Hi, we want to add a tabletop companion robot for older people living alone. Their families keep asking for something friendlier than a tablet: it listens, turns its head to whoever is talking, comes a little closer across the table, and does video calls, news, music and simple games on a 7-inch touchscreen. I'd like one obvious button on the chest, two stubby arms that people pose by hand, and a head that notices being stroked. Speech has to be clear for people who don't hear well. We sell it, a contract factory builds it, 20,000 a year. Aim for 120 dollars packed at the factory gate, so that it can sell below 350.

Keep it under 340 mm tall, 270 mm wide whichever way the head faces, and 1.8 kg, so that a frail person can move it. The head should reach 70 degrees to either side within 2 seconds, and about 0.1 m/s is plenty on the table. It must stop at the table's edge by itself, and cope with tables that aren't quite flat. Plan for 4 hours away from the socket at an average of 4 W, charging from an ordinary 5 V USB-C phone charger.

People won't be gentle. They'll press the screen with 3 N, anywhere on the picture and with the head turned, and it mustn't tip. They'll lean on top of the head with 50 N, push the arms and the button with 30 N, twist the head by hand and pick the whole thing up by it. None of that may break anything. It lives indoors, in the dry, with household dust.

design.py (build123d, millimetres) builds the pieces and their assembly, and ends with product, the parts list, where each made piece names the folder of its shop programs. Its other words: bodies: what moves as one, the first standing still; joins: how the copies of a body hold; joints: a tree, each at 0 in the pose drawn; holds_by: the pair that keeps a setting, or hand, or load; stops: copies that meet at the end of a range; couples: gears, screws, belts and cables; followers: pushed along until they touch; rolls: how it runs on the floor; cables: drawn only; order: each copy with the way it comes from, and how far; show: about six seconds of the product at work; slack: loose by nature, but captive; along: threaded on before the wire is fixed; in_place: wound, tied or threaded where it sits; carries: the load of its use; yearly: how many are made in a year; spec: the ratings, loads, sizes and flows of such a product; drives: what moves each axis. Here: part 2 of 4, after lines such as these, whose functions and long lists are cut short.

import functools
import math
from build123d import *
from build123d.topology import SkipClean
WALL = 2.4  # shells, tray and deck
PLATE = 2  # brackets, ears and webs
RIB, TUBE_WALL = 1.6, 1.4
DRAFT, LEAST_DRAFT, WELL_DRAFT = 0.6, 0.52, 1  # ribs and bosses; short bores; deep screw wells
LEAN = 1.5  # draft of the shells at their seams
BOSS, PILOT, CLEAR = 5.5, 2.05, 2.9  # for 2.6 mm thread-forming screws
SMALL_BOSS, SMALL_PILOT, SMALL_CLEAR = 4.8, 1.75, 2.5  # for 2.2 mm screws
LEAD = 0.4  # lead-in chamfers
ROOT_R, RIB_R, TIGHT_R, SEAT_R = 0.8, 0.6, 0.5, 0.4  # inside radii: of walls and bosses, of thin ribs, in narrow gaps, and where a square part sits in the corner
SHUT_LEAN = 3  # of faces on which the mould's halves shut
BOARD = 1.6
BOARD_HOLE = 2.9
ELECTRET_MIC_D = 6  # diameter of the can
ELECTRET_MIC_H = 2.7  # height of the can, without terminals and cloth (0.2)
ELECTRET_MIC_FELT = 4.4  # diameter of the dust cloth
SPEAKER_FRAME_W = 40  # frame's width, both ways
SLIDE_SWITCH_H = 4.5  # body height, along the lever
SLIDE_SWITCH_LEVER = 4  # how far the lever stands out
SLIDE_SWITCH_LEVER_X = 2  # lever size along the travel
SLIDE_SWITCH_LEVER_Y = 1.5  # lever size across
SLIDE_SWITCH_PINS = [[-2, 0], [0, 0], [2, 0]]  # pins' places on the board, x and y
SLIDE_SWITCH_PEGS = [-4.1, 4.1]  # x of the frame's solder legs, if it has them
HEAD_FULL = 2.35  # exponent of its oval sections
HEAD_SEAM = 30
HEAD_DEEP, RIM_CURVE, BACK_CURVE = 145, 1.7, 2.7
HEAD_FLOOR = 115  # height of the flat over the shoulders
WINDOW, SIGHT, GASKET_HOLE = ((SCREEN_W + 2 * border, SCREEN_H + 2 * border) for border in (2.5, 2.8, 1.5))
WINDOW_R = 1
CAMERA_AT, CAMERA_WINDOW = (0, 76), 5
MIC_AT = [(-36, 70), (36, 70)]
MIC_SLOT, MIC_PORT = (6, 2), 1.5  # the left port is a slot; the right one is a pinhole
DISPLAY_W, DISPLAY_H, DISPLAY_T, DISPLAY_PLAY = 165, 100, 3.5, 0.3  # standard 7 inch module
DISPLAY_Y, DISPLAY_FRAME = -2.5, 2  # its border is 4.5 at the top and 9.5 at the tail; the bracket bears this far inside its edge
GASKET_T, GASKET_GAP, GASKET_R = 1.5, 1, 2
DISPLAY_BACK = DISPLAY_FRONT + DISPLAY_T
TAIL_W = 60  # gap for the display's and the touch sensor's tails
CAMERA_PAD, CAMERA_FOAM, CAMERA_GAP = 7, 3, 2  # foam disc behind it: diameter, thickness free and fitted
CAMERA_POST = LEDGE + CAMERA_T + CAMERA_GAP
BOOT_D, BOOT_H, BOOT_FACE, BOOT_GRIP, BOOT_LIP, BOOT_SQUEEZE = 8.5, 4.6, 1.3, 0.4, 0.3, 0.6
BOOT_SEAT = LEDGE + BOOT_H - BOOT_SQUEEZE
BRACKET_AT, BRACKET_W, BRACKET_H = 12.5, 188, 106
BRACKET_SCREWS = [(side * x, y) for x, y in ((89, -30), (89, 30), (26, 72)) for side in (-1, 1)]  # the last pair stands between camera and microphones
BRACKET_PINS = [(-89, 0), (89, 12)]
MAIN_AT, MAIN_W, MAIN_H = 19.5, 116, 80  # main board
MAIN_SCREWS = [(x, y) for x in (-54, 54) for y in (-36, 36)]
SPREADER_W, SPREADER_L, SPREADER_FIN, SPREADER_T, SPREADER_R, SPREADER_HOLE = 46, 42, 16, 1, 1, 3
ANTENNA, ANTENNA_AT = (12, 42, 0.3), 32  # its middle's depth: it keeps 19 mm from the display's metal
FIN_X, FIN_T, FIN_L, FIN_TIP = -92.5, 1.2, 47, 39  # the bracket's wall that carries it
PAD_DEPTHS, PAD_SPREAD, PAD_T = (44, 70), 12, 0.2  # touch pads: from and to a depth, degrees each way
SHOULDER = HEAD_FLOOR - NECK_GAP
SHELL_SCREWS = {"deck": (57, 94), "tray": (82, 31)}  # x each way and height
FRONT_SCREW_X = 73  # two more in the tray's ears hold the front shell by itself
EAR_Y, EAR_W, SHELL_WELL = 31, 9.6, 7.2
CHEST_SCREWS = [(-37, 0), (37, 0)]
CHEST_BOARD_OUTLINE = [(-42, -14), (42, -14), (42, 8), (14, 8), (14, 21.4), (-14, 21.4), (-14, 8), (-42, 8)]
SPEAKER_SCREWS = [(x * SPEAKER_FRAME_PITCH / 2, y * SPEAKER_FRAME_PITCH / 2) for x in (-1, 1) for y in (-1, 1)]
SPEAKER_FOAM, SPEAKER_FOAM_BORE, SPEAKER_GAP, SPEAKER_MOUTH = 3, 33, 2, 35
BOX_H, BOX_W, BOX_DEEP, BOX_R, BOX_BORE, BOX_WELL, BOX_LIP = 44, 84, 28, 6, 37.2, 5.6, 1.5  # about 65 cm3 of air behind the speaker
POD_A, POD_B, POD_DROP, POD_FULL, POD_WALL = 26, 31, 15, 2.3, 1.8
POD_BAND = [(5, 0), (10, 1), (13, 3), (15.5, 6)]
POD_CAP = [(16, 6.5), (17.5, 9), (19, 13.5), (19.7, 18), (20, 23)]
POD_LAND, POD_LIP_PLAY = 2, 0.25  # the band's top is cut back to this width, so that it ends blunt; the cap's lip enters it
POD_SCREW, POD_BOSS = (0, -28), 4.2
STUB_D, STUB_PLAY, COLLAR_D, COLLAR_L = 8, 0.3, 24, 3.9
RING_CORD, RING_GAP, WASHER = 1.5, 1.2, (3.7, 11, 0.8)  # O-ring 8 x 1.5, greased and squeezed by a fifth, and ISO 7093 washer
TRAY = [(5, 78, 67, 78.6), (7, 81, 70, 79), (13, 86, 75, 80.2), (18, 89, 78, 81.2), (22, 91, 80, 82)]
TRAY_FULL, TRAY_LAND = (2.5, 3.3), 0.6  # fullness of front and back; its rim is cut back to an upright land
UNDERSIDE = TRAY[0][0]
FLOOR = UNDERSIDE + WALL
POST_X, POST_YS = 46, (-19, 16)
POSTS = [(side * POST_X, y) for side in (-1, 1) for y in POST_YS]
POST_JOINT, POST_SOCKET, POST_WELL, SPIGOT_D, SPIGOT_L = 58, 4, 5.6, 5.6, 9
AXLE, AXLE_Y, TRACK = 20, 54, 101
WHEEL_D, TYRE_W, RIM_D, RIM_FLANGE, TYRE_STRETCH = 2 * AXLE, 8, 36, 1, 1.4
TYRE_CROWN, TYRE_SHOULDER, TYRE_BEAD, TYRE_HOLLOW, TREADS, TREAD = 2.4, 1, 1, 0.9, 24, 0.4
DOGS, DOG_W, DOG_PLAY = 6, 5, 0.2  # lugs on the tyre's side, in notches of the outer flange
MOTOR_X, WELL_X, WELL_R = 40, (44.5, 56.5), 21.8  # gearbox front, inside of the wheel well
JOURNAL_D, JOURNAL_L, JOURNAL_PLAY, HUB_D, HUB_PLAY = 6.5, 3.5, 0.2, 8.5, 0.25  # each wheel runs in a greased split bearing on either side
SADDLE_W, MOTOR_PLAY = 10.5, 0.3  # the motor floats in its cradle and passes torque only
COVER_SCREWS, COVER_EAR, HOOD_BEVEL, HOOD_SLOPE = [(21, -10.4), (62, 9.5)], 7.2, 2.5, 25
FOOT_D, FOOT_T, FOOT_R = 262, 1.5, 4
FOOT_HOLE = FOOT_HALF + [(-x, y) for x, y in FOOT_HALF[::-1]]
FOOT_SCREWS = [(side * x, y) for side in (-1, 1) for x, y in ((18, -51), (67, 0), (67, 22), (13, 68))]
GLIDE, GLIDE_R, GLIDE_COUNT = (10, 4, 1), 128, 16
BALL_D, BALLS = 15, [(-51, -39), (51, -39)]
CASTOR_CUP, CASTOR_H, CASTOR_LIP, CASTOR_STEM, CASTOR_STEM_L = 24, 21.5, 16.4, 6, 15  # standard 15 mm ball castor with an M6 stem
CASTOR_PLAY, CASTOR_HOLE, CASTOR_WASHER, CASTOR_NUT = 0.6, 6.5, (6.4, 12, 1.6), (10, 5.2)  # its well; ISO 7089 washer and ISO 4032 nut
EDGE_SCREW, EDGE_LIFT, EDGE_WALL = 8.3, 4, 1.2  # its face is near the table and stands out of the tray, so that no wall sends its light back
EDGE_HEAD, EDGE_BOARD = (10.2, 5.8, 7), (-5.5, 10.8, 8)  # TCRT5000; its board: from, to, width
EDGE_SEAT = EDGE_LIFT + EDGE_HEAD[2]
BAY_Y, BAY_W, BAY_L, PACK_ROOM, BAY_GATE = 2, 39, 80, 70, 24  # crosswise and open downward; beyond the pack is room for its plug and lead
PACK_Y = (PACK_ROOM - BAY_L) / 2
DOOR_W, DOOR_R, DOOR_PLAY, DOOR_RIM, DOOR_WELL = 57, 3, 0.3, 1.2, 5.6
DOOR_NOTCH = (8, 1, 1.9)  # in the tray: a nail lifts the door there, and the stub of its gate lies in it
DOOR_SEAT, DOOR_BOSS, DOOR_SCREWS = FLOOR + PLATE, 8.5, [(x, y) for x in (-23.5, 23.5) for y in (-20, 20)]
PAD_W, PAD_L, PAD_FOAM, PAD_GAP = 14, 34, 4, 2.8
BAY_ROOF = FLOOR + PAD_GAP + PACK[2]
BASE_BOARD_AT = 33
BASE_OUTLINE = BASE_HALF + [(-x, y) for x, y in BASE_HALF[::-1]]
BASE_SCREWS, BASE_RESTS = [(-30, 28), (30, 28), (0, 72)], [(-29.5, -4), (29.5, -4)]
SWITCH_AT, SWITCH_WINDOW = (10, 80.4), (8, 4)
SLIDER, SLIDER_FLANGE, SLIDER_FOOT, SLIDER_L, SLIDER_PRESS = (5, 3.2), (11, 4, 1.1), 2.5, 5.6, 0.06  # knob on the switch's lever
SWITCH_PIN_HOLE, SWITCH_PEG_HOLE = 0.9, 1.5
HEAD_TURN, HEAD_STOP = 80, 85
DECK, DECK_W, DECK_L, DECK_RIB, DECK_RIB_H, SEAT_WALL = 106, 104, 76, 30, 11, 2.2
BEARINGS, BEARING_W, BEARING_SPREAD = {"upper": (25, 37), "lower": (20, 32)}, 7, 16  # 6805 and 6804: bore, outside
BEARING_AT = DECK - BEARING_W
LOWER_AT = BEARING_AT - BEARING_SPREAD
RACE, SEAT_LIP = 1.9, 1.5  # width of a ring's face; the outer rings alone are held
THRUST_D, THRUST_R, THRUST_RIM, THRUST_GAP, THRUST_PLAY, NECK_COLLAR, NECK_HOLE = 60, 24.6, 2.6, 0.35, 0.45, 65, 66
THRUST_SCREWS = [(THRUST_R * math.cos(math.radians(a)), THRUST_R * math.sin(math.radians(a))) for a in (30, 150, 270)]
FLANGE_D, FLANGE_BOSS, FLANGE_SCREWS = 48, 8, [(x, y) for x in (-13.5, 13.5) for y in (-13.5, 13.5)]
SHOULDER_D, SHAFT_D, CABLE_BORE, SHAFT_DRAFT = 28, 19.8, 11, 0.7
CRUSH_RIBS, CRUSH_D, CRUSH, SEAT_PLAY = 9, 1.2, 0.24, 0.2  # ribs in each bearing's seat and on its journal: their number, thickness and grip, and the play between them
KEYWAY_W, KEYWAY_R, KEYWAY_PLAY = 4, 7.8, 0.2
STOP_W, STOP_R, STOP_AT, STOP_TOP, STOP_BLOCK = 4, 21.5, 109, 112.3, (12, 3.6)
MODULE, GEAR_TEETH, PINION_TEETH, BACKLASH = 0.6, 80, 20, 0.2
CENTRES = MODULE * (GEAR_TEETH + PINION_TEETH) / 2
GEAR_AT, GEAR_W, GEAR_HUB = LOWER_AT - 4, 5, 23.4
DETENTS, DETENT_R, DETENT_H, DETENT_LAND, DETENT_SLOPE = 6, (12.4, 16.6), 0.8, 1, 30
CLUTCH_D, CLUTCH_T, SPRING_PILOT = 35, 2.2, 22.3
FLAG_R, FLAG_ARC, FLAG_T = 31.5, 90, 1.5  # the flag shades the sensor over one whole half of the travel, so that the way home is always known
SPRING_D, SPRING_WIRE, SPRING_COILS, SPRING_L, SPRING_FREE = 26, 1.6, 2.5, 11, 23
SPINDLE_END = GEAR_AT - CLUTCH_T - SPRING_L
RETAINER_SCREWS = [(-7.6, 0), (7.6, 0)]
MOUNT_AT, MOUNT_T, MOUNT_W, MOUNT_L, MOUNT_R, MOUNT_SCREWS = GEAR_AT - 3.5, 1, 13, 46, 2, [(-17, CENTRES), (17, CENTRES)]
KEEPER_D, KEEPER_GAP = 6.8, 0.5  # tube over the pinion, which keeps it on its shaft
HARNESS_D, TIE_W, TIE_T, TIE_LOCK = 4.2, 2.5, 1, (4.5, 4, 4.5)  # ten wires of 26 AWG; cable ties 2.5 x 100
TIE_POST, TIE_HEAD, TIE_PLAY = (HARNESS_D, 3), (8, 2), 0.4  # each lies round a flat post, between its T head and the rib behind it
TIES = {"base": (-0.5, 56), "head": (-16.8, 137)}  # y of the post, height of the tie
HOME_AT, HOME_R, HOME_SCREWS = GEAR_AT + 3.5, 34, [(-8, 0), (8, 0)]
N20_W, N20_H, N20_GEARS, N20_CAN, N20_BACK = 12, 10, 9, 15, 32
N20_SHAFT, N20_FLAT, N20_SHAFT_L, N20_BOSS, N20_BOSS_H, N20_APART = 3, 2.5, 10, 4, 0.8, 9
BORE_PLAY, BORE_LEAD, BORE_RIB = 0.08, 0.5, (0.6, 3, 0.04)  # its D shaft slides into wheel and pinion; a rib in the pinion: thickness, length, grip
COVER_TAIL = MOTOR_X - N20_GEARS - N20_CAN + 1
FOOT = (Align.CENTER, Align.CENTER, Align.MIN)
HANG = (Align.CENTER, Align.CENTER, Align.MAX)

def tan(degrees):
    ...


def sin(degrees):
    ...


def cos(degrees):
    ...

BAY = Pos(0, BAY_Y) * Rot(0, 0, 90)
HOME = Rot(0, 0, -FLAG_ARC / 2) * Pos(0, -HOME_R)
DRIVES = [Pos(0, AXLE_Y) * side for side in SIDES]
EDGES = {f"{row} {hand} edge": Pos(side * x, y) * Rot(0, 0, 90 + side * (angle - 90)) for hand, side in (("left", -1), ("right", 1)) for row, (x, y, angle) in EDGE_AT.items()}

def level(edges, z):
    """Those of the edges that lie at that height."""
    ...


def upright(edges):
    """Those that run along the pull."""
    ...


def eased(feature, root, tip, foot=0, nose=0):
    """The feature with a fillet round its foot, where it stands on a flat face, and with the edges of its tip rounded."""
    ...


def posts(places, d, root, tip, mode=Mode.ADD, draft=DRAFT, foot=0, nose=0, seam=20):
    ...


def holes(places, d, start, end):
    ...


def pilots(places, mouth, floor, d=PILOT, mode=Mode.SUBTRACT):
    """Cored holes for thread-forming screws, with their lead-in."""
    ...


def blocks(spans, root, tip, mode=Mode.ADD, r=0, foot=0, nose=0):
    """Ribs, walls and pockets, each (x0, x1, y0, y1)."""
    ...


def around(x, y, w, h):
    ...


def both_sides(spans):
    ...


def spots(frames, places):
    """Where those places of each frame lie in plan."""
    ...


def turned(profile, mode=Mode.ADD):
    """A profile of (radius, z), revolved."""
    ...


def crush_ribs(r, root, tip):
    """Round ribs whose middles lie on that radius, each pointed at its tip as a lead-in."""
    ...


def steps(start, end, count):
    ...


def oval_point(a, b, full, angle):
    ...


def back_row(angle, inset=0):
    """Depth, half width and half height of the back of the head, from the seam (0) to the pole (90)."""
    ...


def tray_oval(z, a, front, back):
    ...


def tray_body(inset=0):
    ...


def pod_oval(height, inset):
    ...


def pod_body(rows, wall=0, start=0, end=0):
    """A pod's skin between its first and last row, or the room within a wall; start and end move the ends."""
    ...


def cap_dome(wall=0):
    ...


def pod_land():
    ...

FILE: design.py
def make_pod_band():
    with BuildPart() as band:
        add(pod_body(POD_BAND))
        add(pod_body(POD_BAND, POD_WALL, -0.3, 0.3), mode=Mode.SUBTRACT)
        add(pod_land(), mode=Mode.SUBTRACT)
    return band.part


def make_pod_cap():
    foot, lip = POD_BAND[-1][0], POD_BAND[-1][1] + POD_LAND + POD_LIP_PLAY
    with BuildPart() as room:
        extrude(pod_oval(foot - 2, lip + 1.2), amount=8, dir=(0, 0, 1))
        split(bisect_by=Plane.XY.offset(foot + 0.4), keep=Keep.BOTTOM)
        loft([pod_oval(foot + 0.4, lip + 1.2), pod_oval(foot + 1.6, lip + 5.5), pod_oval(foot + 2.4, lip + 11)])
    with BuildPart() as cap:
        add(cap_dome())
        extrude(pod_oval(*POD_CAP[0]), amount=POD_CAP[0][0] - foot, dir=(0, 0, -1))  # land
        extrude(pod_oval(foot, lip), amount=1.5, dir=(0, 0, -1))  # lip that enters the band
        add(room.part, mode=Mode.SUBTRACT)
        posts([(0, 0), POD_SCREW], BOSS, foot + 2.6, POD_BOSS)
        pilots([(0, 0), POD_SCREW], POD_BOSS, foot + 0.3)
    return cap.part


# Inside the head

def make_display_gasket():
    with BuildPart() as gasket:
        with BuildSketch():
            with Locations((0, DISPLAY_Y)):
                RectangleRounded(DISPLAY_W, DISPLAY_H, GASKET_R)
            RectangleRounded(*GASKET_HOLE, WINDOW_R, mode=Mode.SUBTRACT)
        extrude(amount=GASKET_T)
    return gasket.part


def make_camera_pad():
    with BuildPart() as pad:
        Cylinder(CAMERA_PAD / 2, CAMERA_FOAM, align=FOOT)
    return pad.part


def bracket_windows():
    with BuildSketch() as windows:
        with Locations((0, -BRACKET_H / 2 + 7)):  # display and touch tails
            RectangleRounded(TAIL_W, 7, 2)
        with Locations((0, CAMERA_AT[1] - 14)):  # camera tail
            RectangleRounded(16, 8, 2)
        with GridLocations(46, 0, 2, 1):
            RectangleRounded(32, 52, 5)
    return windows.sketch


def make_head_bracket():
    """Presses display, camera and microphones into the rim, and carries the main board and the antenna."""
    front, back = -BRACKET_AT, -BRACKET_AT - PLATE
    side, top, foot = DISPLAY_W / 2 - DISPLAY_FRAME, DISPLAY_Y + DISPLAY_H / 2 - DISPLAY_FRAME, DISPLAY_Y - DISPLAY_H / 2 + DISPLAY_FRAME
    with BuildPart() as bracket:
        with BuildSketch(Plane.XY.offset(front)) as plate:
            Rectangle(BRACKET_W, BRACKET_H)
            Rectangle(2 * MIC_AT[1][0] + 16, CAMERA_AT[1] + 5, align=(Align.CENTER, Align.MIN))
            fillet(plate.vertices(), 8)
            add(bracket_windows(), mode=Mode.SUBTRACT)
        extrude(amount=-PLATE)
        # only the ribs on the display's frame touch it
        blocks([around(x, DISPLAY_Y, 1.2, top - foot) for x in (-side, side)] + [around(0, top, 2 * side + 2, 1.2)] + both_sides([(TAIL_W / 2, side + 1, foot - 0.6, foot + 0.6)]), front, -DISPLAY_BACK)
        blocks([around(x, 0, 1.2, DISPLAY_H - 22) for x in (-46, 0, 46)] + [around(0, y, 2 * side, 1.2) for y in (-31, 31)], front, -DISPLAY_BACK - 0.8)
        blocks([around(FIN_X, 0, FIN_T, FIN_L)], back, -FIN_TIP)
        blocks([(FIN_X, FIN_X + 7, y - 0.6, y + 0.6) for y in (1 - FIN_L / 2, FIN_L / 2 - 1)], back, ANTENNA[0] / 2 - ANTENNA_AT)  # gussets
        posts([CAMERA_AT], CAMERA_PAD + 0.5, front, -CAMERA_POST)
        posts([CAMERA_AT], CAMERA_PAD - 2 * TUBE_WALL, back, -CAMERA_POST - RIB, Mode.SUBTRACT)
        posts(MIC_AT, BOOT_D, front, -BOOT_SEAT)
        posts(MIC_AT, ELECTRET_MIC_D + 0.4, back, -BOOT_SEAT, Mode.SUBTRACT)
        posts(MAIN_SCREWS, BOSS, back, -MAIN_AT)
        pilots(MAIN_SCREWS, -MAIN_AT, front)
        holes(BRACKET_SCREWS, CLEAR, front, back)
        holes(BRACKET_PINS[:1], 3.2, front, back)
        holes(BRACKET_PINS[1:], 3.6, front, back)
    return bracket.part


def make_microphone_boot():
    """Grips the capsule's can, closes behind it with a lip, and leaves its cloth free."""
    outside, bore, cloth, port = BOOT_D / 2, (ELECTRET_MIC_D - BOOT_GRIP) / 2, ELECTRET_MIC_FELT / 2 + 0.2, MIC_PORT / 2
    back, lip = -BOOT_FACE - ELECTRET_MIC_H, bore - BOOT_LIP
    with BuildPart() as boot:
        turned([(port, 0), (outside - LEAD, 0), (outside, -LEAD), (outside, -BOOT_H), (bore, -BOOT_H), (lip, BOOT_LIP - BOOT_H), (lip, back), (bore, back),
                (bore, -BOOT_FACE), (cloth, -BOOT_FACE), (cloth, 0.5 - BOOT_FACE), (port, 0.5 - BOOT_FACE)])
    return boot.part


def bare_board(outline, screws, r):
    with BuildPart() as board:
        with BuildSketch() as shape:
            Polygon(*outline, align=None)
            fillet(shape.vertices(), r)
        extrude(amount=BOARD, dir=(0, 0, 1))
        holes(screws, BOARD_HOLE, 0, BOARD)
    return board.part


MAIN_OUTLINE = [(x * MAIN_W / 2, y * MAIN_H / 2) for x, y in ((-1, -1), (1, -1), (1, 1), (-1, 1))]
BOARD_CORNER = 2


def make_main_board():
    return bare_board(MAIN_OUTLINE, MAIN_SCREWS, BOARD_CORNER)


def make_base_board():
    with BuildPart() as board:
        add(bare_board(BASE_OUTLINE, BASE_SCREWS, BOARD_CORNER))
        holes([(SWITCH_AT[0] + x, SWITCH_AT[1]) for x, _ in SLIDE_SWITCH_PINS], SWITCH_PIN_HOLE, 0, BOARD)
        holes([(SWITCH_AT[0] + x, SWITCH_AT[1]) for x in SLIDE_SWITCH_PEGS], SWITCH_PEG_HOLE, 0, BOARD)
    return board.part


def make_chest_board():
    return bare_board(CHEST_BOARD_OUTLINE, CHEST_SCREWS, BOARD_CORNER)


SPREADER_HOLES = [(0, -SPREADER_L / 2 + 5), (0, SPREADER_L / 2 - 5)]


def make_heat_spreader():
    half = SPREADER_W / 2
    with BuildPart() as spreader:
        with BuildSketch(Plane.XZ) as section:
            Rectangle(SPREADER_W, SPREADER_FIN, align=(Align.CENTER, Align.MIN))
            fillet(section.vertices().group_by(Axis.Y)[0], SPREADER_R + SPREADER_T)
            with Locations((0, SPREADER_T)):
                RectangleRounded(2 * (half - SPREADER_T), 2 * SPREADER_FIN, SPREADER_R, align=(Align.CENTER, Align.MIN), mode=Mode.SUBTRACT)
        extrude(amount=SPREADER_L / 2, both=True)
        holes(SPREADER_HOLES, SPREADER_HOLE, 0, SPREADER_T)
    return spreader.part


def pad_point(angle, turn, inset):
    depth, a, b = back_row(angle, inset)
    return Vector(*oval_point(a, b, HEAD_FULL, turn), -depth)


def touch_pad(turn):
    """Copper foil as it lies on the inside of the head's shell."""
    angles = [math.degrees(math.atan2(d - HEAD_SEAM, HEAD_DEEP - HEAD_SEAM)) for d in PAD_DEPTHS]
    with BuildPart() as pad:
        sections = []
        for angle in steps(*angles, 4):
            outer, inner = ([pad_point(angle, t, inset) for t in steps(turn - PAD_SPREAD, turn + PAD_SPREAD, 6)] for inset in (WALL + 0.06, WALL + 0.06 + PAD_T))
            inner = [Vector(p.X, p.Y, outer[0].Z) for p in inner]
            sections.append(Face(Wire([Edge.make_spline(outer), Edge.make_line(outer[-1], inner[-1]), Edge.make_spline(inner[::-1]), Edge.make_line(inner[0], outer[0])])))
        loft(sections)
    return pad.part


def make_crown_pad():
    return touch_pad(90)


def make_cheek_pad():
    return touch_pad(0)


# Neck

def tie_wedge(where, under):
    """Trims the part to a tie post's front and back, which lean because the mould's halves shut in their planes."""
    y, z = TIES[where]
    rows = [(h, TIE_POST[1] / 2 + (z - TIE_W / 2 - h) * tan(SHUT_LEAN)) for h in (under, z + 2 * TIE_W)]
    with BuildSketch(Plane.YZ) as wedge:
        Polygon(*[(y + half, h) for h, half in rows], *[(y - half, h) for h, half in rows[::-1]], align=None)
    extrude(wedge.sketch, amount=TIE_HEAD[0], both=True, mode=Mode.INTERSECT)


def tie_windows(where, under):
    """The way of the steel that forms the underside of a tie post's head."""
    y, z = TIES[where]
    inner, outer, head = TIE_POST[0] / 2, TIE_HEAD[0] / 2 + TIE_PLAY, z + TIE_W / 2 + TIE_PLAY
    with BuildSketch(Plane.XZ.offset(-y)) as steel:
        Polygon((inner - (head - under) * tan(DRAFT), under), (outer + (head - under) * tan(SHUT_LEAN), under), (outer, head), (inner, head), align=None)
        mirror(about=Plane.YZ)
    extrude(steel.sketch, amount=TIE_HEAD[0], both=True)
    tie_wedge(where, under)


def tie_post(where, under, wall):
    (y, z), thick = TIES[where], TIE_POST[1]
    with BuildPart(mode=Mode.PRIVATE) as windows:
        tie_windows(where, under)
    with BuildPart(mode=Mode.PRIVATE) as post:
        blocks([around(0, y, TIE_HEAD[0], TIE_HEAD[0])], under + wall, z + TIE_W / 2 + TIE_PLAY + TIE_HEAD[1])
        tie_wedge(where, under)
    add(post.part)
    blocks([(-RIB / 2, RIB / 2, y - thick / 2 - TIE_LOCK[1], y)], under + wall, z - TIE_LOCK[2] / 2 - TIE_PLAY)
    add(windows.part, mode=Mode.SUBTRACT)


def make_neck_spindle():
    seat = HEAD_FLOOR + WALL
    shaft = SHAFT_D / 2 - (LOWER_AT - LEAD - SPINDLE_END) * tan(SHAFT_DRAFT)
    upper, taper, bore, step = (BEARINGS["upper"][0] - SEAT_PLAY) / 2, (BEARING_W + LEAD) * tan(LEAST_DRAFT), CABLE_BORE / 2, LOWER_AT + BEARING_W
    with BuildPart() as spindle:
        turned([(bore, SPINDLE_END), (shaft - LEAD, SPINDLE_END), (shaft, SPINDLE_END + LEAD), (SHAFT_D / 2, LOWER_AT - LEAD), (SHAFT_D / 2 + taper + 0.01, step + 1),
                (SHAFT_D / 2 + 0.6, step + 1), (upper, BEARING_AT - LEAD), (upper + taper, DECK), (SHOULDER_D / 2 - 0.15, DECK), (SHOULDER_D / 2, seat), (FLANGE_D / 2, seat),
                (FLANGE_D / 2, seat + WALL), (bore + 6.2, seat + WALL), (bore + 5.2, seat + WALL - 1), (bore + 5, DECK + 3), (bore + 3.6, DECK), (bore + 3.4, BEARING_AT), (bore + 0.26, step)])
        crush_ribs((BEARINGS["upper"][0] + CRUSH - CRUSH_D) / 2, DECK, BEARING_AT)
        crush_ribs((BEARINGS["lower"][0] + CRUSH - CRUSH_D) / 2, step + 1, LOWER_AT + LEAD)
        blocks([around(0, side * (KEYWAY_R + 2), KEYWAY_W, 4) for side in (-1, 1)], SPINDLE_END, GEAR_AT + 0.5, Mode.SUBTRACT)  # keyways that the clutch plate slides in
        blocks([(-STOP_W / 2, STOP_W / 2, SHOULDER_D / 2 - 1.5, STOP_R)], seat, STOP_AT)  # lug: key in the head's floor, and end stop
        posts(FLANGE_SCREWS, BOSS, seat + WALL, seat + FLANGE_BOSS)
        tie_post("head", seat, WALL)
        pilots(FLANGE_SCREWS, seat, seat + FLANGE_BOSS - 1.2)
        pilots(RETAINER_SCREWS, SPINDLE_END, SPINDLE_END + 6, SMALL_PILOT)
    return spindle.part


def make_thrust_ring():
    """Holds the upper bearing down, catches a knock on the head with its rim, and ends the head's travel on two blocks."""
    inner, rim, top = BEARINGS["upper"][1] / 2 - SEAT_LIP, THRUST_D / 2, HEAD_FLOOR - THRUST_GAP
    with BuildPart() as ring:
        turned([(inner, DECK), (rim - LEAD, DECK), (rim, DECK + LEAD), (rim - 0.1, top - LEAD), (rim - 0.1 - LEAD, top), (rim - THRUST_RIM + LEAD, top),
                (rim - THRUST_RIM + 0.1, top - LEAD), (rim - THRUST_RIM, DECK + PLATE), (inner, DECK + PLATE)])
        for side in (-1, 1):
            with BuildPart(mode=Mode.PRIVATE) as stop:
                blocks([around(-side * (STOP_W + STOP_BLOCK[0] + 0.1) / 2, STOP_R - STOP_BLOCK[1] / 2 - 0.2, *STOP_BLOCK)], DECK + PLATE, STOP_TOP)
            add(Rot(0, 0, side * HEAD_STOP) * stop.part)
        holes(THRUST_SCREWS, CLEAR, DECK, DECK + PLATE)
    return ring.part


def gear_outline(teeth, turn):
    """Involute teeth of 20 degrees; the first is centred on that angle."""
    pitch = MODULE * teeth / 2
    base, root, tip = pitch * cos(20), pitch - 1.25 * MODULE, pitch + MODULE
    involute = lambda r: math.degrees(math.tan(a := math.acos(min(base / r, 1))) - a)
    half = lambda r: math.degrees((math.pi * MODULE / 2 - BACKLASH / 2) / (2 * pitch)) + involute(pitch) - involute(r)
    at = lambda r, a: Vector(r * cos(a), r * sin(a))
    start, edges = max(base, root), []
    for middle in steps(turn, turn + 360, teeth)[:-1]:
        up, down = ([at(r, middle + side * half(r)) for r in (start, pitch, tip)] for side in (-1, 1))
        edges += [Edge.make_three_point_arc(*up), Edge.make_line(up[2], down[2]), Edge.make_three_point_arc(*down[::-1])]
        corners = [down[0], at(root, middle + half(root)), at(root, middle + 360 / teeth - half(root)), at(start, middle + 360 / teeth - half(start))]
        edges += [Edge.make_line(p, q) for p, q in zip(corners, corners[1:]) if (q - p).length > 1e-6]
    return Face(Wire(edges))


def detents(reach, mode):
    """Radial ridges with sloping flanks on the clutch face."""
    foot = DETENT_LAND / 2 + DETENT_H / tan(DETENT_SLOPE)
    with BuildPart(mode=Mode.PRIVATE) as ridge:
        with BuildSketch(Plane.YZ.offset(DETENT_R[0] - reach)):
            Polygon((-foot, GEAR_AT), (foot, GEAR_AT), (DETENT_LAND / 2, GEAR_AT + DETENT_H), (-DETENT_LAND / 2, GEAR_AT + DETENT_H), align=None)
        extrude(amount=DETENT_R[1] - DETENT_R[0] + 2 * reach, dir=(1, 0, 0))
    with PolarLocations(0, DETENTS):
        add(ridge.part, mode=mode)


def make_clutch_gear():
    """Runs loose on the spindle and drives it through the detents; its hub passes the spring's push to the lower inner ring."""
    bore, web = SHAFT_D / 2 + 0.13, GEAR_AT + WALL
    with BuildPart() as gear:
        extrude(Pos(0, 0, GEAR_AT) * gear_outline(GEAR_TEETH, 90 + 180 / GEAR_TEETH), amount=GEAR_W, dir=(0, 0, 1))
        posts([(0, 0)], MODULE * GEAR_TEETH - 5.5, GEAR_AT + GEAR_W, web, Mode.SUBTRACT)
        posts([(0, 0)], GEAR_HUB, web, LOWER_AT)
        turned([(0, GEAR_AT), (bore - 0.05, GEAR_AT), (bore, LOWER_AT - LEAD), (bore + LEAD, LOWER_AT), (0, LOWER_AT)], Mode.SUBTRACT)
        detents(0.2, Mode.SUBTRACT)
    return gear.part


def d_bore(start, end, flat_play=BORE_PLAY / 2):
    """Slip fit on the N20's 3 mm shaft, whose flat carries the torque."""
    with BuildSketch(Plane.XY.offset(start)) as bore:
        Circle((N20_SHAFT + BORE_PLAY) / 2)
        with Locations((0, N20_FLAT - N20_SHAFT / 2 + flat_play)):
            Rectangle(N20_SHAFT, N20_SHAFT, align=(Align.CENTER, Align.MIN), mode=Mode.SUBTRACT)
    extrude(bore.sketch, amount=end - start, mode=Mode.SUBTRACT)
    posts([(0, 0)], N20_SHAFT - 0.3, start, start + BORE_LEAD, Mode.SUBTRACT, 45)


PINION_FOOT, PINION_HUB, PINION_END = GEAR_AT - 0.5 - MOUNT_AT, 5.2, MOUNT_T + 0.2


def make_pinion():
    """In the motor's frame; it is shut in between motor plate and deck. One thin rib holds flat on flat, and yields to a push of under 30 N."""
    top, (thick, long, grip) = PINION_FOOT + GEAR_W + 1, BORE_RIB
    with BuildPart() as pinion:
        extrude(Pos(0, 0, PINION_FOOT) * gear_outline(PINION_TEETH, 90), amount=GEAR_W + 1, dir=(0, 0, 1))
        posts([(0, 0)], PINION_HUB, PINION_FOOT, PINION_END)
        d_bore(PINION_END, top, 0)
        posts([(0, grip - (N20_SHAFT + thick) / 2)], thick - 2 * long * tan(LEAN), top, top - long, draft=LEAN)
    return pinion.part


def make_clutch_plate():
    under = GEAR_AT - CLUTCH_T
    with BuildPart() as plate:
        with BuildSketch(Plane.XY.offset(under)):
            Circle(CLUTCH_D / 2)
        extrude(amount=CLUTCH_T)
        with BuildSketch(Plane.XY.offset(under)):  # flag for the home sensor
            Polygon((0, 0), *[(side * FLAG_R * tan(FLAG_ARC / 2), -FLAG_R) for side in (-1, 1)], align=None)
            Circle(FLAG_R, mode=Mode.INTERSECT)
        extrude(amount=FLAG_T)
        posts([(0, 0)], SPRING_PILOT, under, under - 3)
        detents(0, Mode.ADD)
        with BuildSketch(Plane.XY.offset(GEAR_AT)):
            Circle(SHAFT_D / 2 + 0.05)
            with GridLocations(0, 2 * (KEYWAY_R + KEYWAY_PLAY + 2), 1, 2):  # keys
                Rectangle(KEYWAY_W - KEYWAY_PLAY, 4, mode=Mode.SUBTRACT)
        extrude(amount=-CLUTCH_T - 3, mode=Mode.SUBTRACT)
    return plate.part


def make_clutch_spring():
    with BuildPart() as spring:
        Cylinder(SPRING_D / 2, SPRING_L, align=FOOT)
        Cylinder(SPRING_D / 2 - SPRING_WIRE, SPRING_L, align=FOOT, mode=Mode.SUBTRACT)
    return spring.part

def make_spring_retainer():
    bore, socket, rim, under = CABLE_BORE / 2, SHAFT_D / 2 - 0.1, SPRING_D / 2 + 1.5, SPINDLE_END - PLATE
    with BuildPart() as retainer:
        turned([(bore, under), (rim, under), (rim, SPINDLE_END), (SPRING_PILOT / 2, SPINDLE_END), (SPRING_PILOT / 2, SPINDLE_END + 2.2), (SPRING_PILOT / 2 - 0.3, SPINDLE_END + 2.5),
                (socket + 0.3, SPINDLE_END + 2.5), (socket, SPINDLE_END + 2.2), (socket, SPINDLE_END), (bore, SPINDLE_END)])
        holes(RETAINER_SCREWS, SMALL_CLEAR - 0.1, under, SPINDLE_END)
    return retainer.part


MOUNT_HOLES = [(x, 0, CLEAR) for x, _ in MOUNT_SCREWS] + [(0, 0, N20_BOSS + 0.2)] + [(side * N20_APART / 2, 0, 1.8) for side in (-1, 1)]


def make_motor_plate():
    with BuildPart() as plate:
        with BuildSketch():
            RectangleRounded(MOUNT_L, MOUNT_W, MOUNT_R)
            for x, y, d in MOUNT_HOLES:
                with Locations((x, y)):
                    Circle(d / 2, mode=Mode.SUBTRACT)
        extrude(amount=MOUNT_T)
    return plate.part


def ear_slots(x, height, way):
    """U slots that the shells' screws lie in, open up (1) or down (-1)."""
    with BuildSketch(Plane.XZ.offset(EAR_Y - 2)) as slots:
        for side in (-1, 1):
            with Locations((side * x, height)):
                Circle(CLEAR / 2)
                Polygon((-CLEAR / 2, 0), (CLEAR / 2, 0), (CLEAR / 2 + 0.3, way * 8), (-CLEAR / 2 - 0.3, way * 8), align=None)
    extrude(slots.sketch, amount=PLATE + 4, dir=(0, -1, 0), mode=Mode.SUBTRACT)


def ears(x, height, root, tip, inner=None, foot=0):
    """Lugs that the shells' screws clamp between boss and tube."""
    thin = abs(tip - height) * tan(DRAFT) + 0.02
    blocks(both_sides([((inner or x) - EAR_W / 2, x + EAR_W / 2, -EAR_Y - PLATE + thin, -EAR_Y - thin)]), root, tip, foot=foot)


DECK_POST_STEP = POST_JOINT + SPIGOT_L


def webs(places, start, root, tip):
    """Radial ribs from that radius to the posts on those places."""
    with BuildPart(mode=Mode.PRIVATE) as web:
        blocks([(start, math.hypot(*places[0]) - SMALL_BOSS / 2 + LEAD, -TUBE_WALL / 2, TUBE_WALL / 2)], root, tip)
    add([Rot(0, 0, math.degrees(math.atan2(y, x))) * web.part for x, y in places])


def make_deck():
    under, inner, top = DECK - WALL, THRUST_D / 2 + THRUST_PLAY, SHOULDER + 0.5
    ear_x, ear_z = SHELL_SCREWS["deck"]
    rib, home_screws, step = DECK_RIB, spots([HOME], HOME_SCREWS), LOWER_AT + BEARING_W
    (upper, lower), play, taper = (outside / 2 for _, outside in BEARINGS.values()), SEAT_PLAY / 2, BEARING_W * tan(DRAFT)
    keeper = MOUNT_AT + PINION_FOOT + GEAR_W + 1 + KEEPER_GAP
    with BuildPart() as collar:  # hides the neck
        turned([(inner, DECK), (NECK_COLLAR / 2, DECK), (NECK_COLLAR / 2 - 0.1, top), (inner + 0.1 + LEAD, top), (inner + 0.1, top - LEAD)])
    with BuildPart() as frame:
        blocks([around(0, 0, 2 * POST_X + RIB, 2 * rib + RIB)], under, under - DECK_RIB_H, r=2 * RIB)
        blocks([around(0, 0, 2 * POST_X - RIB, 2 * rib - RIB)], under - DECK_RIB_H, under, Mode.SUBTRACT, r=RIB)
        blocks([around(0, 0, 2 * POST_X, RIB)], under, under - DECK_RIB_H)
        fillet(upright(frame.edges(Select.NEW)), ROOT_R)
        turned([(0, LOWER_AT), (lower + SEAT_WALL, LOWER_AT), (lower + SEAT_WALL + 0.1, step + PLATE), (upper + SEAT_WALL - 0.1, BEARING_AT - 1), (upper + SEAT_WALL, under), (0, under)])  # hub
        fillet(upright(frame.edges(Select.NEW)), ROOT_R)
        for places, d, tip in ((POSTS, POST_WELL + 2 * RIB, DECK_POST_STEP), (MOUNT_SCREWS, BOSS, MOUNT_AT + MOUNT_T), (home_screws, SMALL_BOSS, HOME_AT), ([(0, CENTRES)], KEEPER_D, keeper)):
            posts(places, d, under, tip, seam=50)
            fillet(upright(frame.edges(Select.NEW)), ROOT_R)
        webs(MOUNT_SCREWS, lower + 1, under, keeper + 1)
        fillet(upright(frame.edges(Select.NEW)), ROOT_R)
    with BuildPart() as deck:
        with BuildSketch(Plane.XY.offset(DECK)):
            RectangleRounded(DECK_W, DECK_L, 6)
            with Locations((0, -EAR_Y + 4)):
                RectangleRounded(2 * ear_x + EAR_W + 1.3, 14, 0.5)
        extrude(amount=-WALL)
        add([eased(collar.part, DECK, top, ROOT_R), eased(frame.part, under, POST_JOINT, RIB_R)])
        webs(THRUST_SCREWS, upper + 1, under, BEARING_AT - 0.5)
        posts(POSTS, SPIGOT_D, DECK_POST_STEP, POST_JOINT, foot=ROOT_R)
        posts(THRUST_SCREWS, BOSS, under, BEARING_AT - 1.5, foot=SEAT_R)
        posts([(0, CENTRES)], N20_SHAFT + 0.8, keeper, under, Mode.SUBTRACT, nose=ROOT_R)
        ears(ear_x, ear_z, under, ear_z - 5, foot=SEAT_R)
        ear_slots(ear_x, ear_z, -1)
        turned([(0, LOWER_AT), (lower + play + LEAD, LOWER_AT), (lower + play + taper, LOWER_AT + LEAD), (lower + play, step), (lower - SEAT_LIP, step), (lower - SEAT_LIP + 0.1, step + RIB),
                (upper - SEAT_LIP - 0.1, BEARING_AT - 3), (upper - SEAT_LIP, BEARING_AT), (upper + play, BEARING_AT), (upper + play + taper, DECK - LEAD), (upper + play + LEAD, DECK), (0, DECK)],
               Mode.SUBTRACT)  # seats of the 6804 and the 6805 bearing
        crush_ribs(upper + (CRUSH_D - CRUSH) / 2, BEARING_AT, DECK - LEAD)
        crush_ribs(lower + (CRUSH_D - CRUSH) / 2, step, LOWER_AT + LEAD)
        posts(POSTS, POST_WELL, DECK, DECK_POST_STEP + PLATE, Mode.SUBTRACT, nose=ROOT_R)
        pilots(POSTS, POST_JOINT, DECK_POST_STEP + 0.6)
        pilots(THRUST_SCREWS, DECK, BEARING_AT - 0.2)
        for places, mouth, pilot in ((MOUNT_SCREWS, MOUNT_AT + MOUNT_T, PILOT), (home_screws, HOME_AT, SMALL_PILOT)):  # these posts are cored from both ends
            pilots(places, mouth, mouth + SPIGOT_L, pilot)
            posts(places, pilot + LEAD, DECK + ROOT_R, mouth + SPIGOT_L + RIB, Mode.SUBTRACT)
    return deck.part


# Base

EDGE_SCREWS, DRIVE_SCREWS = spots(EDGES.values(), [(EDGE_SCREW, 0)]), spots(DRIVES, COVER_SCREWS)
EDGE_WINDOW = (EDGE_HEAD[0] + 0.4, EDGE_HEAD[1] + 0.4)
SADDLE = (WELL_X[1] - 0.5, WELL_X[1] + JOURNAL_L, -SADDLE_W / 2, SADDLE_W / 2)  # the outer bearing


def wheel_wells(grown, front=-WELL_R, back=WELL_R):
    """The plan of both wheel wells, or of a length of them."""
    return both_sides([(WELL_X[0] - grown, WELL_X[1] + grown, AXLE_Y + front - grown, AXLE_Y + back + grown)])


def rim_notches():
    """Where the covers cross the tray's rim, behind the skirt."""
    return wheel_wells(RIB + 0.4, WELL_R / 2, 1.5 * WELL_R)


def wheel_bearings(z):
    with Locations(Location((MOTOR_X, 0, z), (0, 90, 0))):
        Cylinder((JOURNAL_D + JOURNAL_PLAY) / 2, WELL_X[1] + JOURNAL_L + 1 - MOTOR_X, align=FOOT, mode=Mode.SUBTRACT)


def drive_nest():
    """A wheel's well with its outer bearing, and the motor's cradle, whose end wall is the inner one."""
    bed, can_end, cheek = AXLE - N20_H / 2, MOTOR_X - N20_GEARS - N20_CAN - MOTOR_PLAY, N20_W / 2
    sill = bed + 2.2
    with BuildPart() as walls:
        blocks([(WELL_X[0] - RIB, WELL_X[1] + RIB, -WELL_R - RIB, WELL_R + RIB)], FLOOR, AXLE, r=2)
        for span in ((can_end - TUBE_WALL, WELL_X[0], -cheek - RIB - 0.15, cheek + RIB + 0.15), SADDLE):
            blocks([span], FLOOR, AXLE, r=ROOT_R)
            fillet(upright(walls.edges(Select.NEW)), ROOT_R)
    with BuildPart() as room:
        blocks([(can_end, MOTOR_X + MOTOR_PLAY, -cheek, cheek)], AXLE, FLOOR)
        blocks([(x, x + RIB, -2 * cheek, 2 * cheek) for x in (can_end + 3.3, can_end + 12.3, MOTOR_X - 3.2)], FLOOR, bed, Mode.SUBTRACT)  # ribs under the motor
        fillet(upright(room.edges()) + level(room.edges(), FLOOR), SEAT_R)
        blocks([around(can_end, 0, 3 * RIB, 2 * (cheek + (sill - FLOOR) * tan(DRAFT)))], AXLE, sill)  # for the motor's rear bearing and terminals
    return eased(walls.part, FLOOR, AXLE, ROOT_R) - room.part


def make_base_tray():
    ear_x, ear_z = SHELL_SCREWS["tray"]
    root, top, ledge = FLOOR - 0.5, TRAY[-1][0], DOOR_SEAT + PLATE
    mouth, pack_end = (DOOR_W + 2 * DOOR_PLAY, BAY_L + 2 * DOOR_PLAY), PACK_Y + PACK_ROOM / 2
    clear, fairing, well_floor = UNDERSIDE - 1, UNDERSIDE + 0.2, FLOOR + 0.2
    with BuildPart() as wall_borne:  # these stand on the sloping wall
        ears(ear_x, ear_z, root, ear_z + 5, FRONT_SCREW_X)
        for x in (ear_x, FRONT_SCREW_X):
            ear_slots(x, ear_z, 1)
        posts(BASE_SCREWS, BOSS, FLOOR, BASE_BOARD_AT, foot=RIB_R)
        posts(FOOT_SCREWS, BOSS, FLOOR, UNDERSIDE + DOOR_BOSS, foot=RIB_R)
        posts(DRIVE_SCREWS, BOSS, FLOOR, AXLE, foot=RIB_R)
        with Locations(*DRIVES):
            add(drive_nest())
        with Locations(*EDGES.values()):
            blocks([around(0, 0, *(size + 2 * EDGE_WALL for size in EDGE_WINDOW))], root, EDGE_SEAT, r=EDGE_WALL)
        posts(EDGE_SCREWS, SMALL_BOSS, root, EDGE_SEAT)
    with BuildPart() as below:
        Box(300, 300, top, align=FOOT)
        add(tray_body(1), mode=Mode.SUBTRACT)
    with BuildPart() as bay:
        blocks([around(0, 0, BAY_W, BAY_L)], FLOOR, BAY_ROOF)
        blocks(both_sides([(BAY_GATE / 2, BAY_W / 2 + 0.5, pack_end + 0.1, pack_end + 1.3)]), BAY_ROOF, ledge, Mode.SUBTRACT)  # stops at the pack's end
        fillet(upright(bay.edges()) + level(bay.edges(), BAY_ROOF), TIGHT_R)
    with BuildPart() as fittings:
        posts(POSTS, POST_WELL + 2 * RIB, FLOOR, POST_JOINT + POST_SOCKET, foot=ROOT_R)
        with Locations(BAY):
            blocks([around(0, 0, mouth[0] + 2 * RIB, mouth[1] + 2 * WALL)], FLOOR, ledge, r=DOOR_R + DOOR_PLAY + WALL, foot=ROOT_R)
            blocks([around(0, 0, BAY_W + 2 * RIB, BAY_L + 2 * RIB)], ledge, BAY_ROOF + RIB, r=ROOT_R + RIB, foot=ROOT_R, nose=RIB_R + RIB)
            posts(DOOR_SCREWS, BOSS, ledge, DOOR_SEAT + DOOR_BOSS, foot=RIB_R)
            add(bay.part, mode=Mode.SUBTRACT)
            blocks([(-BAY_GATE / 2 + 1, BAY_GATE / 2 - 1, pack_end + 2.2, BAY_L / 2 - ROOT_R)], BAY_ROOF, BAY_ROOF + RIB, Mode.SUBTRACT, r=ROOT_R)  # window for the socket
            pilots(DOOR_SCREWS, DOOR_SEAT, DOOR_SEAT + DOOR_BOSS - 1.3)
        tie_post("base", BAY_ROOF, RIB)
        posts(BASE_RESTS, 3, BAY_ROOF + RIB, BASE_BOARD_AT)
        posts(BALLS, CASTOR_CUP + CASTOR_PLAY + 2 * RIB, FLOOR, CASTOR_H + WALL, foot=RIB_R, nose=ROOT_R + RIB)
        blocks(wheel_wells(RIB - 0.25, 0), AXLE, fairing, r=1.8)  # each well's rear end stands out of the sloping wall
        add(wall_borne.part - below.part)
        with Locations(*DRIVES):
            wheel_bearings(AXLE)
        posts(POSTS, SPIGOT_D + 0.2, POST_JOINT + POST_SOCKET, POST_JOINT, Mode.SUBTRACT, 4)
        holes(POSTS, CLEAR, POST_JOINT - PLATE, POST_JOINT)
        holes(BALLS, CASTOR_HOLE, CASTOR_H, CASTOR_H + WALL)
        pilots(DRIVE_SCREWS, AXLE, AXLE - 7.2)
        pilots(BASE_SCREWS, BASE_BOARD_AT, BASE_BOARD_AT - 12)
    with BuildPart() as openings:
        with Locations(BAY):
            blocks([around(0, 0, *mouth)], clear, DOOR_SEAT, r=DOOR_R + DOOR_PLAY, nose=DOOR_PLAY)
            blocks([around(0, mouth[1] / 2, DOOR_NOTCH[0], 2 * DOOR_NOTCH[1])], clear, UNDERSIDE + DOOR_NOTCH[2], r=RIB_R)
        blocks(wheel_wells(-0.15), AXLE, well_floor, r=ROOT_R)
        with BuildSketch(Plane.XY.offset(clear)):
            with Locations((-TRACK / 2, AXLE_Y), (TRACK / 2, AXLE_Y)):
                RectangleRounded(WELL_X[1] - WELL_X[0] - 0.8, 34, 1)
        extrude(amount=well_floor - clear)
        with Locations(*EDGES.values()):
            blocks([around(0, 0, *EDGE_WINDOW)], clear, EDGE_SEAT, r=SEAT_R)
        pilots(EDGE_SCREWS, EDGE_SEAT, clear, SMALL_PILOT, Mode.ADD)  # cored through the floor, so that the sensors' screws cannot bottom
        pilots(FOOT_SCREWS, UNDERSIDE, UNDERSIDE + DOOR_BOSS - 1.3, mode=Mode.ADD)
        posts(BALLS, CASTOR_CUP + CASTOR_PLAY, clear, CASTOR_H, nose=ROOT_R)
        posts(POSTS, POST_WELL, clear, POST_JOINT - PLATE)
    with BuildPart() as tray:
        add(tray_body())
        add(eased(tray_body(WALL), top, FLOOR, nose=RIB), mode=Mode.SUBTRACT)
        extrude(tray_oval(0, *(size - TRAY_LAND for size in TRAY[-1][1:])), amount=top + 1, dir=(0, 0, 1), mode=Mode.INTERSECT)
        blocks(rim_notches(), top + 1, AXLE, Mode.SUBTRACT)
        with SkipClean():  # the wall's faces stay apart until the openings are cut
            add(fittings.part, clean=False)
        add(openings.part, mode=Mode.SUBTRACT)
    return tray.part


def hood(x0, x1, r, bevel, radii, mode=Mode.ADD):
    """Its outer edge is bevelled, to clear the rear shell; the radii are those of its inner and outer edge."""
    with BuildPart(mode=Mode.PRIVATE) as round_:
        turned([(0, x0 - 1), (r + 1, x0 - 1), (r + 1, x1 - bevel), (r + 1 - (bevel + 1) * tan(HOOD_SLOPE), x1 + 1), (0, x1 + 1)])
    with BuildPart(mode=Mode.PRIVATE) as drum:
        blocks([(x0, x1, -r - 1, r + 1)], 0, r + 1)
        add(Location((0, 0, -1), (0, 90, 0)) * round_.part, mode=Mode.INTERSECT)
        for k, radius in zip((0, -1), radii):
            fillet(drum.edges().filter_by(GeomType.ELLIPSE).group_by(Axis.X)[k], radius)
    add(drum.part, mode=mode)


CHANNEL, CHANNEL_H = (COVER_TAIL - 1, MOTOR_X + MOTOR_PLAY, -N20_W / 2 - 0.1, N20_W / 2 + 0.1), N20_H / 2 + MOTOR_PLAY
CHANNEL_END = Plane((COVER_TAIL, 0, 0), z_dir=(1, 0, -tan(SHUT_LEAN)))  # the mould's halves shut across its mouth


def make_drive_cover():
    """Caps a wheel's two bearings, closes its well and keeps the motor in its cradle. Its origin is on the axle, midway between the wheels."""
    grown = (WELL_R + 2) * tan(DRAFT)
    with BuildPart() as cover:
        hood(WELL_X[0] - RIB + grown, WELL_X[1] + RIB - grown, WELL_R + TUBE_WALL - 0.5, HOOD_BEVEL, (PLATE, PLATE))
        blocks([(COVER_TAIL - RIB, WELL_X[0] - 1, -N20_W / 2 - RIB - 0.1, N20_W / 2 + RIB + 0.1)], 0, CHANNEL_H + PLATE, nose=RIB)
        fillet(cover.edges(Select.NEW).filter_by(lambda edge: edge.center().Z > 0.1), ROOT_R)
        blocks([SADDLE], 0, JOURNAL_D / 2 + PLATE)
        with BuildSketch():  # ears
            for (x, y), inward_ in zip(COVER_SCREWS, (90, 180)):
                with Locations(Location((x, y), inward_)):
                    Circle(COVER_EAR / 2)
                    Rectangle(5, COVER_EAR, align=(Align.MIN, Align.CENTER))
        extrude(amount=PLATE)
        hood(WELL_X[0] + grown, WELL_X[1] - grown, WELL_R - 0.5, HOOD_BEVEL - RIB, (RIB_R, RIB_R), Mode.SUBTRACT)
        blocks([CHANNEL], 0, CHANNEL_H, Mode.SUBTRACT, nose=SEAT_R)
        split(bisect_by=CHANNEL_END, keep=Keep.TOP)
        wheel_bearings(0)
        holes(COVER_SCREWS, CLEAR, 0, PLATE)
    return cover.part


WHEEL_FOOT, WHEEL_ENDS = (TRACK - TYRE_W) / 2 - RIM_FLANGE - MOTOR_X, (N20_BOSS_H + MOTOR_PLAY, WELL_X[1] + JOURNAL_L - MOTOR_X)
TYRE_SIDES = (WHEEL_FOOT + RIM_FLANGE, WHEEL_FOOT + RIM_FLANGE + TYRE_W)


def dog_notches():
    with BuildPart(mode=Mode.PRIVATE) as notch:
        blocks([around(RIM_D / 2, 0, 3 * RIB, DOG_W + DOG_PLAY)], TYRE_SIDES[1] + RIM_FLANGE, TYRE_SIDES[1] - 0.1)
    with PolarLocations(0, DOGS, start_angle=180 / DOGS):
        add(notch.part)


def make_wheel():
    """In the motor's frame; the tyre lies between two flanges, and the hub ends in a journal on each side."""
    z, rim, hub, journal, lip, (near, far) = WHEEL_FOOT, RIM_D / 2, HUB_D / 2, JOURNAL_D / 2, RIM_D / 2 + RIM_FLANGE, TYRE_SIDES
    (start, end), inner, outer = WHEEL_ENDS, WELL_X[0] + HUB_PLAY - MOTOR_X, WELL_X[1] - HUB_PLAY - MOTOR_X
    tip = journal - JOURNAL_L * tan(LEAST_DRAFT)
    with BuildPart() as notches:
        dog_notches()
    with BuildPart() as wheel:
        turned([(0, start), (tip - LEAD, start), (tip, start + LEAD), (journal, inner), (hub, inner), (hub, z), (lip, z), (lip, near - 0.1), (rim, near),
                (rim, far), (lip, far + 0.1), (lip, far + RIM_FLANGE), (rim - RIB, far + RIM_FLANGE), (rim - RIB - 0.1, z + PLATE), (hub + 0.1, z + PLATE), (hub, outer),
                (journal, outer), (tip, end - LEAD), (tip - LEAD, end), (1.8, end), (1.7, N20_SHAFT_L), (0, N20_SHAFT_L)])
        with BuildPart(mode=Mode.PRIVATE) as spoke:
            blocks([(hub - 0.5, rim - 1, -0.6, 0.6)], z + PLATE, z + 6.5)
        with PolarLocations(0, 6):
            add(spoke.part)
        fillet(upright(wheel.edges(Select.NEW)), ROOT_R)
        fillet(level(wheel.edges(), z + PLATE), RIB_R)
        add(notches.part, mode=Mode.SUBTRACT)
        d_bore(start, N20_SHAFT_L)
    return wheel.part


def make_tyre():
    """Rubber of 50 Shore A, as moulded: an arch on two beads."""
    bore, tread, (near, far) = (RIM_D - TYRE_STRETCH) / 2, WHEEL_D / 2, TYRE_SIDES
    crown = [(near + far + side * TYRE_CROWN) / 2 for side in (-1, 1)]
    with BuildPart() as tyre:
        turned([(bore, near), (tread - TYRE_SHOULDER, near), (tread, crown[0]), (tread, crown[1]), (tread - TYRE_SHOULDER, far), (bore, far),
                (bore, far - TYRE_BEAD), (bore + TYRE_HOLLOW, crown[1]), (bore + TYRE_HOLLOW, crown[0]), (bore, near + TYRE_BEAD)])
        with BuildSketch(Plane.XY.offset(near)):
            with PolarLocations(tread, TREADS, start_angle=180 / TREADS):
                Circle(TREAD)
        extrude(amount=TYRE_W, mode=Mode.SUBTRACT)
        with BuildSketch(Plane.XY.offset(far)):
            with PolarLocations(RIM_D / 2, DOGS, start_angle=180 / DOGS):
                Rectangle(DOG_W, DOG_W)
            Circle(tread - TYRE_SHOULDER - TREAD, mode=Mode.INTERSECT)
            Circle(bore, mode=Mode.SUBTRACT)
        extrude(amount=RIM_FLANGE - DOG_PLAY)
    return tyre.part


def make_foot_plate():
    """Lies under the tray and reaches out all round; wheels, castors, edge sensors and battery door are free in its opening."""
    with BuildPart() as plate:
        Cylinder(FOOT_D / 2, FOOT_T, align=FOOT)
        fillet(plate.edges().filter_by(GeomType.CIRCLE), 0.5)
        with BuildSketch() as opening:
            Polygon(*FOOT_HOLE, align=None)
            fillet(opening.vertices(), FOOT_R)
        extrude(amount=FOOT_T, dir=(0, 0, 1), mode=Mode.SUBTRACT)
        holes(FOOT_SCREWS, CLEAR, 0, FOOT_T)
    return plate.part


def make_battery_door():
    """Flush with the underside; its pad presses the pack against the bay's roof."""
    with BuildPart() as door:
        blocks([around(0, 0, DOOR_W - 0.1, BAY_L - 0.1)], UNDERSIDE, DOOR_SEAT, r=DOOR_R)
        blocks([around(0, 0, DOOR_W - 2 * DOOR_RIM, BAY_L - 2 * DOOR_RIM)], DOOR_SEAT, FLOOR, Mode.SUBTRACT, r=DOOR_R - DOOR_RIM)
        posts(DOOR_SCREWS, DOOR_WELL + 2 * RIB, FLOOR, DOOR_SEAT)
        posts(DOOR_SCREWS, DOOR_WELL, UNDERSIDE, FLOOR, Mode.SUBTRACT)
        holes(DOOR_SCREWS, CLEAR, FLOOR, DOOR_SEAT)
    return door.part


def make_battery_pad():
    with BuildPart() as pad:
        with BuildSketch():
            RectangleRounded(PAD_W, PAD_L, GASKET_R)
        extrude(amount=PAD_FOAM)
    return pad.part


def make_power_slider():
    """Pressed on the switch's lever, along z; its flange lies behind the rear shell."""
    long, wide, thick = SLIDER_FLANGE
    with BuildPart() as slider:
        blocks([around(0, 0, *SLIDER)], thick, SLIDER_L, r=0.8)
        fillet(slider.edges().group_by(Axis.Z)[-1], 0.5)
        blocks([around(0, 0, long, wide)], 0, thick, r=0.8)
        Box(SLIDE_SWITCH_LEVER_X - SLIDER_PRESS, SLIDE_SWITCH_LEVER_Y - SLIDER_PRESS, SLIDE_SWITCH_H / 2 + SLIDE_SWITCH_LEVER - SLIDER_FOOT, align=FOOT, mode=Mode.SUBTRACT)
        chamfer(slider.faces().sort_by(Axis.Z)[0].inner_wires()[0].edges(), 0.3)
    return slider.part


def make_speaker_gasket():
    with BuildPart() as gasket:
        with BuildSketch():
            Circle(SPEAKER_FRAME_W / 2)
            Circle(SPEAKER_FOAM_BORE / 2, mode=Mode.SUBTRACT)
        extrude(amount=SPEAKER_FOAM)
    return gasket.part


BOX_HOLE, BOX_HOLE_D = (0, -16.3), 3  # for the leads; the sealant that closes it is not drawn


def make_speaker_baffle():
    """The speaker's flange lies on z = 0; x is up. A lip at each end locates the box."""
    lip = BOX_W / 2 - RIB - 0.2
    with BuildPart() as baffle:
        blocks([around(0, 0, BOX_H, BOX_W)], 0, -PLATE, r=BOX_R)
        blocks([around(0, side * (lip - 0.6), BOX_H - 2 * BOX_R, 1.2) for side in (-1, 1)], -PLATE, -PLATE - BOX_LIP)
        blocks([around(side * (BOX_H / 2 - RIB - 0.8), y, 1.2, 10) for side in (-1, 1) for y in (-29, 29)], -PLATE, -PLATE - BOX_LIP)
        holes([(0, 0)], BOX_BORE, 0, -PLATE)
        holes(SPEAKER_SCREWS, CLEAR, 0, -PLATE)
    return baffle.part


def box_body(inset):
    shrunk = 2 * (inset + (BOX_DEEP - inset - PLATE) * tan(DRAFT))
    blocks([around(0, 0, BOX_H - shrunk, BOX_W - shrunk)], -PLATE, inset - BOX_DEEP, r=BOX_R - shrunk / 2)


def make_speaker_box():
    """Welded to the baffle, it closes the back of the speaker; the screws go in through four wells."""
    with BuildPart() as room:
        box_body(RIB)
        posts(SPEAKER_SCREWS, BOX_WELL + 2 * TUBE_WALL, -BOX_DEEP, -PLATE, Mode.SUBTRACT)
        fillet(upright(room.edges(Select.NEW)).filter_by(GeomType.BSPLINE) + level(room.edges(), RIB - BOX_DEEP), ROOT_R)
    with BuildPart() as box:
        box_body(0)
        fillet(box.edges().group_by(Axis.Z)[0], PLATE)
        add(room.part, mode=Mode.SUBTRACT)
        posts(SPEAKER_SCREWS, BOX_WELL, -BOX_DEEP, -2 * PLATE, Mode.SUBTRACT)
        holes(SPEAKER_SCREWS, CLEAR, -PLATE, -2 * PLATE)
        holes([BOX_HOLE], BOX_HOLE_D, -BOX_DEEP, RIB - BOX_DEEP)
    return box.part


# Bought parts

def tapping_screw(d, long):
    head, high = 1.9 * d, 0.83 * d
    with BuildPart() as screw:
        turned([(0, -long), (0.1 * d, -long), (d / 2, 0.8 * d - long), (d / 2, 0), (head / 2, 0), (head / 2, 0.58 * high), (head / 3, high), (0, high)])
        with BuildSketch(Plane.XY.offset(high)):
            Rectangle(d, 0.2 * d)
            Rectangle(0.2 * d, d)
        extrude(amount=-0.5 * high, mode=Mode.SUBTRACT)
    return screw.part


def make_motor_screw():
    with BuildPart() as screw:
        turned([(0, -2.5), (0.6, -2.5), (0.8, -2.3), (0.8, 0), (1.6, 0), (1.6, 0.6), (1, 1.3), (0, 1.3)])
    return screw.part


def ring(bore, outside, high):
    with BuildPart() as part:
        Cylinder(outside / 2, high, align=FOOT)
        Cylinder(bore / 2, high, align=FOOT, mode=Mode.SUBTRACT)
    return part.part


def inner_ring(bore):
    with BuildPart() as bearing:
        add(ring(bore, bore + 2 * RACE, BEARING_W))
        chamfer(bearing.edges().filter_by(GeomType.CIRCLE).sort_by(SortBy.RADIUS)[:2], 0.3)
    return bearing.part


def outer_ring(bore, outside):
    inner, race, outer = bore / 2 + RACE + 0.1, outside / 2 - RACE, outside / 2
    with BuildPart() as bearing:
        turned([(inner, 0.3), (race, 0.3), (race, 0), (outer, 0), (outer, BEARING_W), (race, BEARING_W), (race, BEARING_W - 0.3), (inner, BEARING_W - 0.3)])
    return bearing.part


def make_ball():
    with BuildPart() as ball:
        with Locations((0, 0, BALL_D / 2 - CASTOR_H)):
            Sphere(BALL_D / 2)
    return ball.part


def make_castor_housing():
    """Its seat is z = 0. The ball rolls on a bed of small balls in the cup, behind a cover that wipes it."""
    middle = BALL_D / 2 - CASTOR_H
    mouth = math.sqrt(BALL_D ** 2 / 4 - (middle + CASTOR_LIP) ** 2)
    with BuildPart() as housing:
        Cylinder(CASTOR_CUP / 2, -middle, align=HANG)
        fillet(housing.edges().group_by(Axis.Z)[-1], CASTOR_CUP * 0.12)
        with Locations((0, 0, middle)):
            Cone(mouth + 1, CASTOR_CUP / 2, CASTOR_LIP + middle, align=HANG)
            Sphere(BALL_D / 2 + 0.1, mode=Mode.SUBTRACT)
        Cylinder(CASTOR_STEM / 2, CASTOR_STEM_L, align=FOOT)
        chamfer(housing.edges().group_by(Axis.Z)[-1], CASTOR_STEM * 0.1)
    return housing.part


def make_castor_nut():
    flats, high = CASTOR_NUT
    with BuildPart() as nut:
        with BuildSketch():
            RegularPolygon(flats / 2, 6, major_radius=False)
        extrude(amount=high)
        turned([(CASTOR_STEM / 2, 0), (flats / 2 - 0.1, 0), ((flats + high) / 2, high / 2), (flats / 2 - 0.1, high), (CASTOR_STEM / 2, high)], Mode.INTERSECT)
    return nut.part


def make_glide():
    with BuildPart() as glide:
        with BuildSketch():
            RectangleRounded(*GLIDE[:2], 1)
        extrude(amount=GLIDE[2])
    return glide.part


def make_friction_ring():
    with BuildPart() as o_ring:
        Torus((STUB_D + RING_CORD) / 2, RING_CORD / 2)
    return o_ring.part


def make_cable_tie():
    """Drawn tight round its post, which stands on the origin, and round the harness beside it; its tail is cut off."""
    wide, thick = TIE_POST
    with BuildPart() as tie:
        with BuildSketch():
            for band, mode in ((TIE_T, Mode.ADD), (0.02, Mode.SUBTRACT)):
                with Locations((0, (thick + HARNESS_D) / 2)):
                    Circle(HARNESS_D / 2 + band, mode=mode)
                    Rectangle(wide + 2 * band, thick + HARNESS_D / 2 + band, align=(Align.CENTER, Align.MAX), mode=mode)
        extrude(amount=TIE_W / 2, both=True)
        with Locations((0, -(thick + TIE_LOCK[1]) / 2 - 0.3)):
            Box(*TIE_LOCK)
    return tie.part
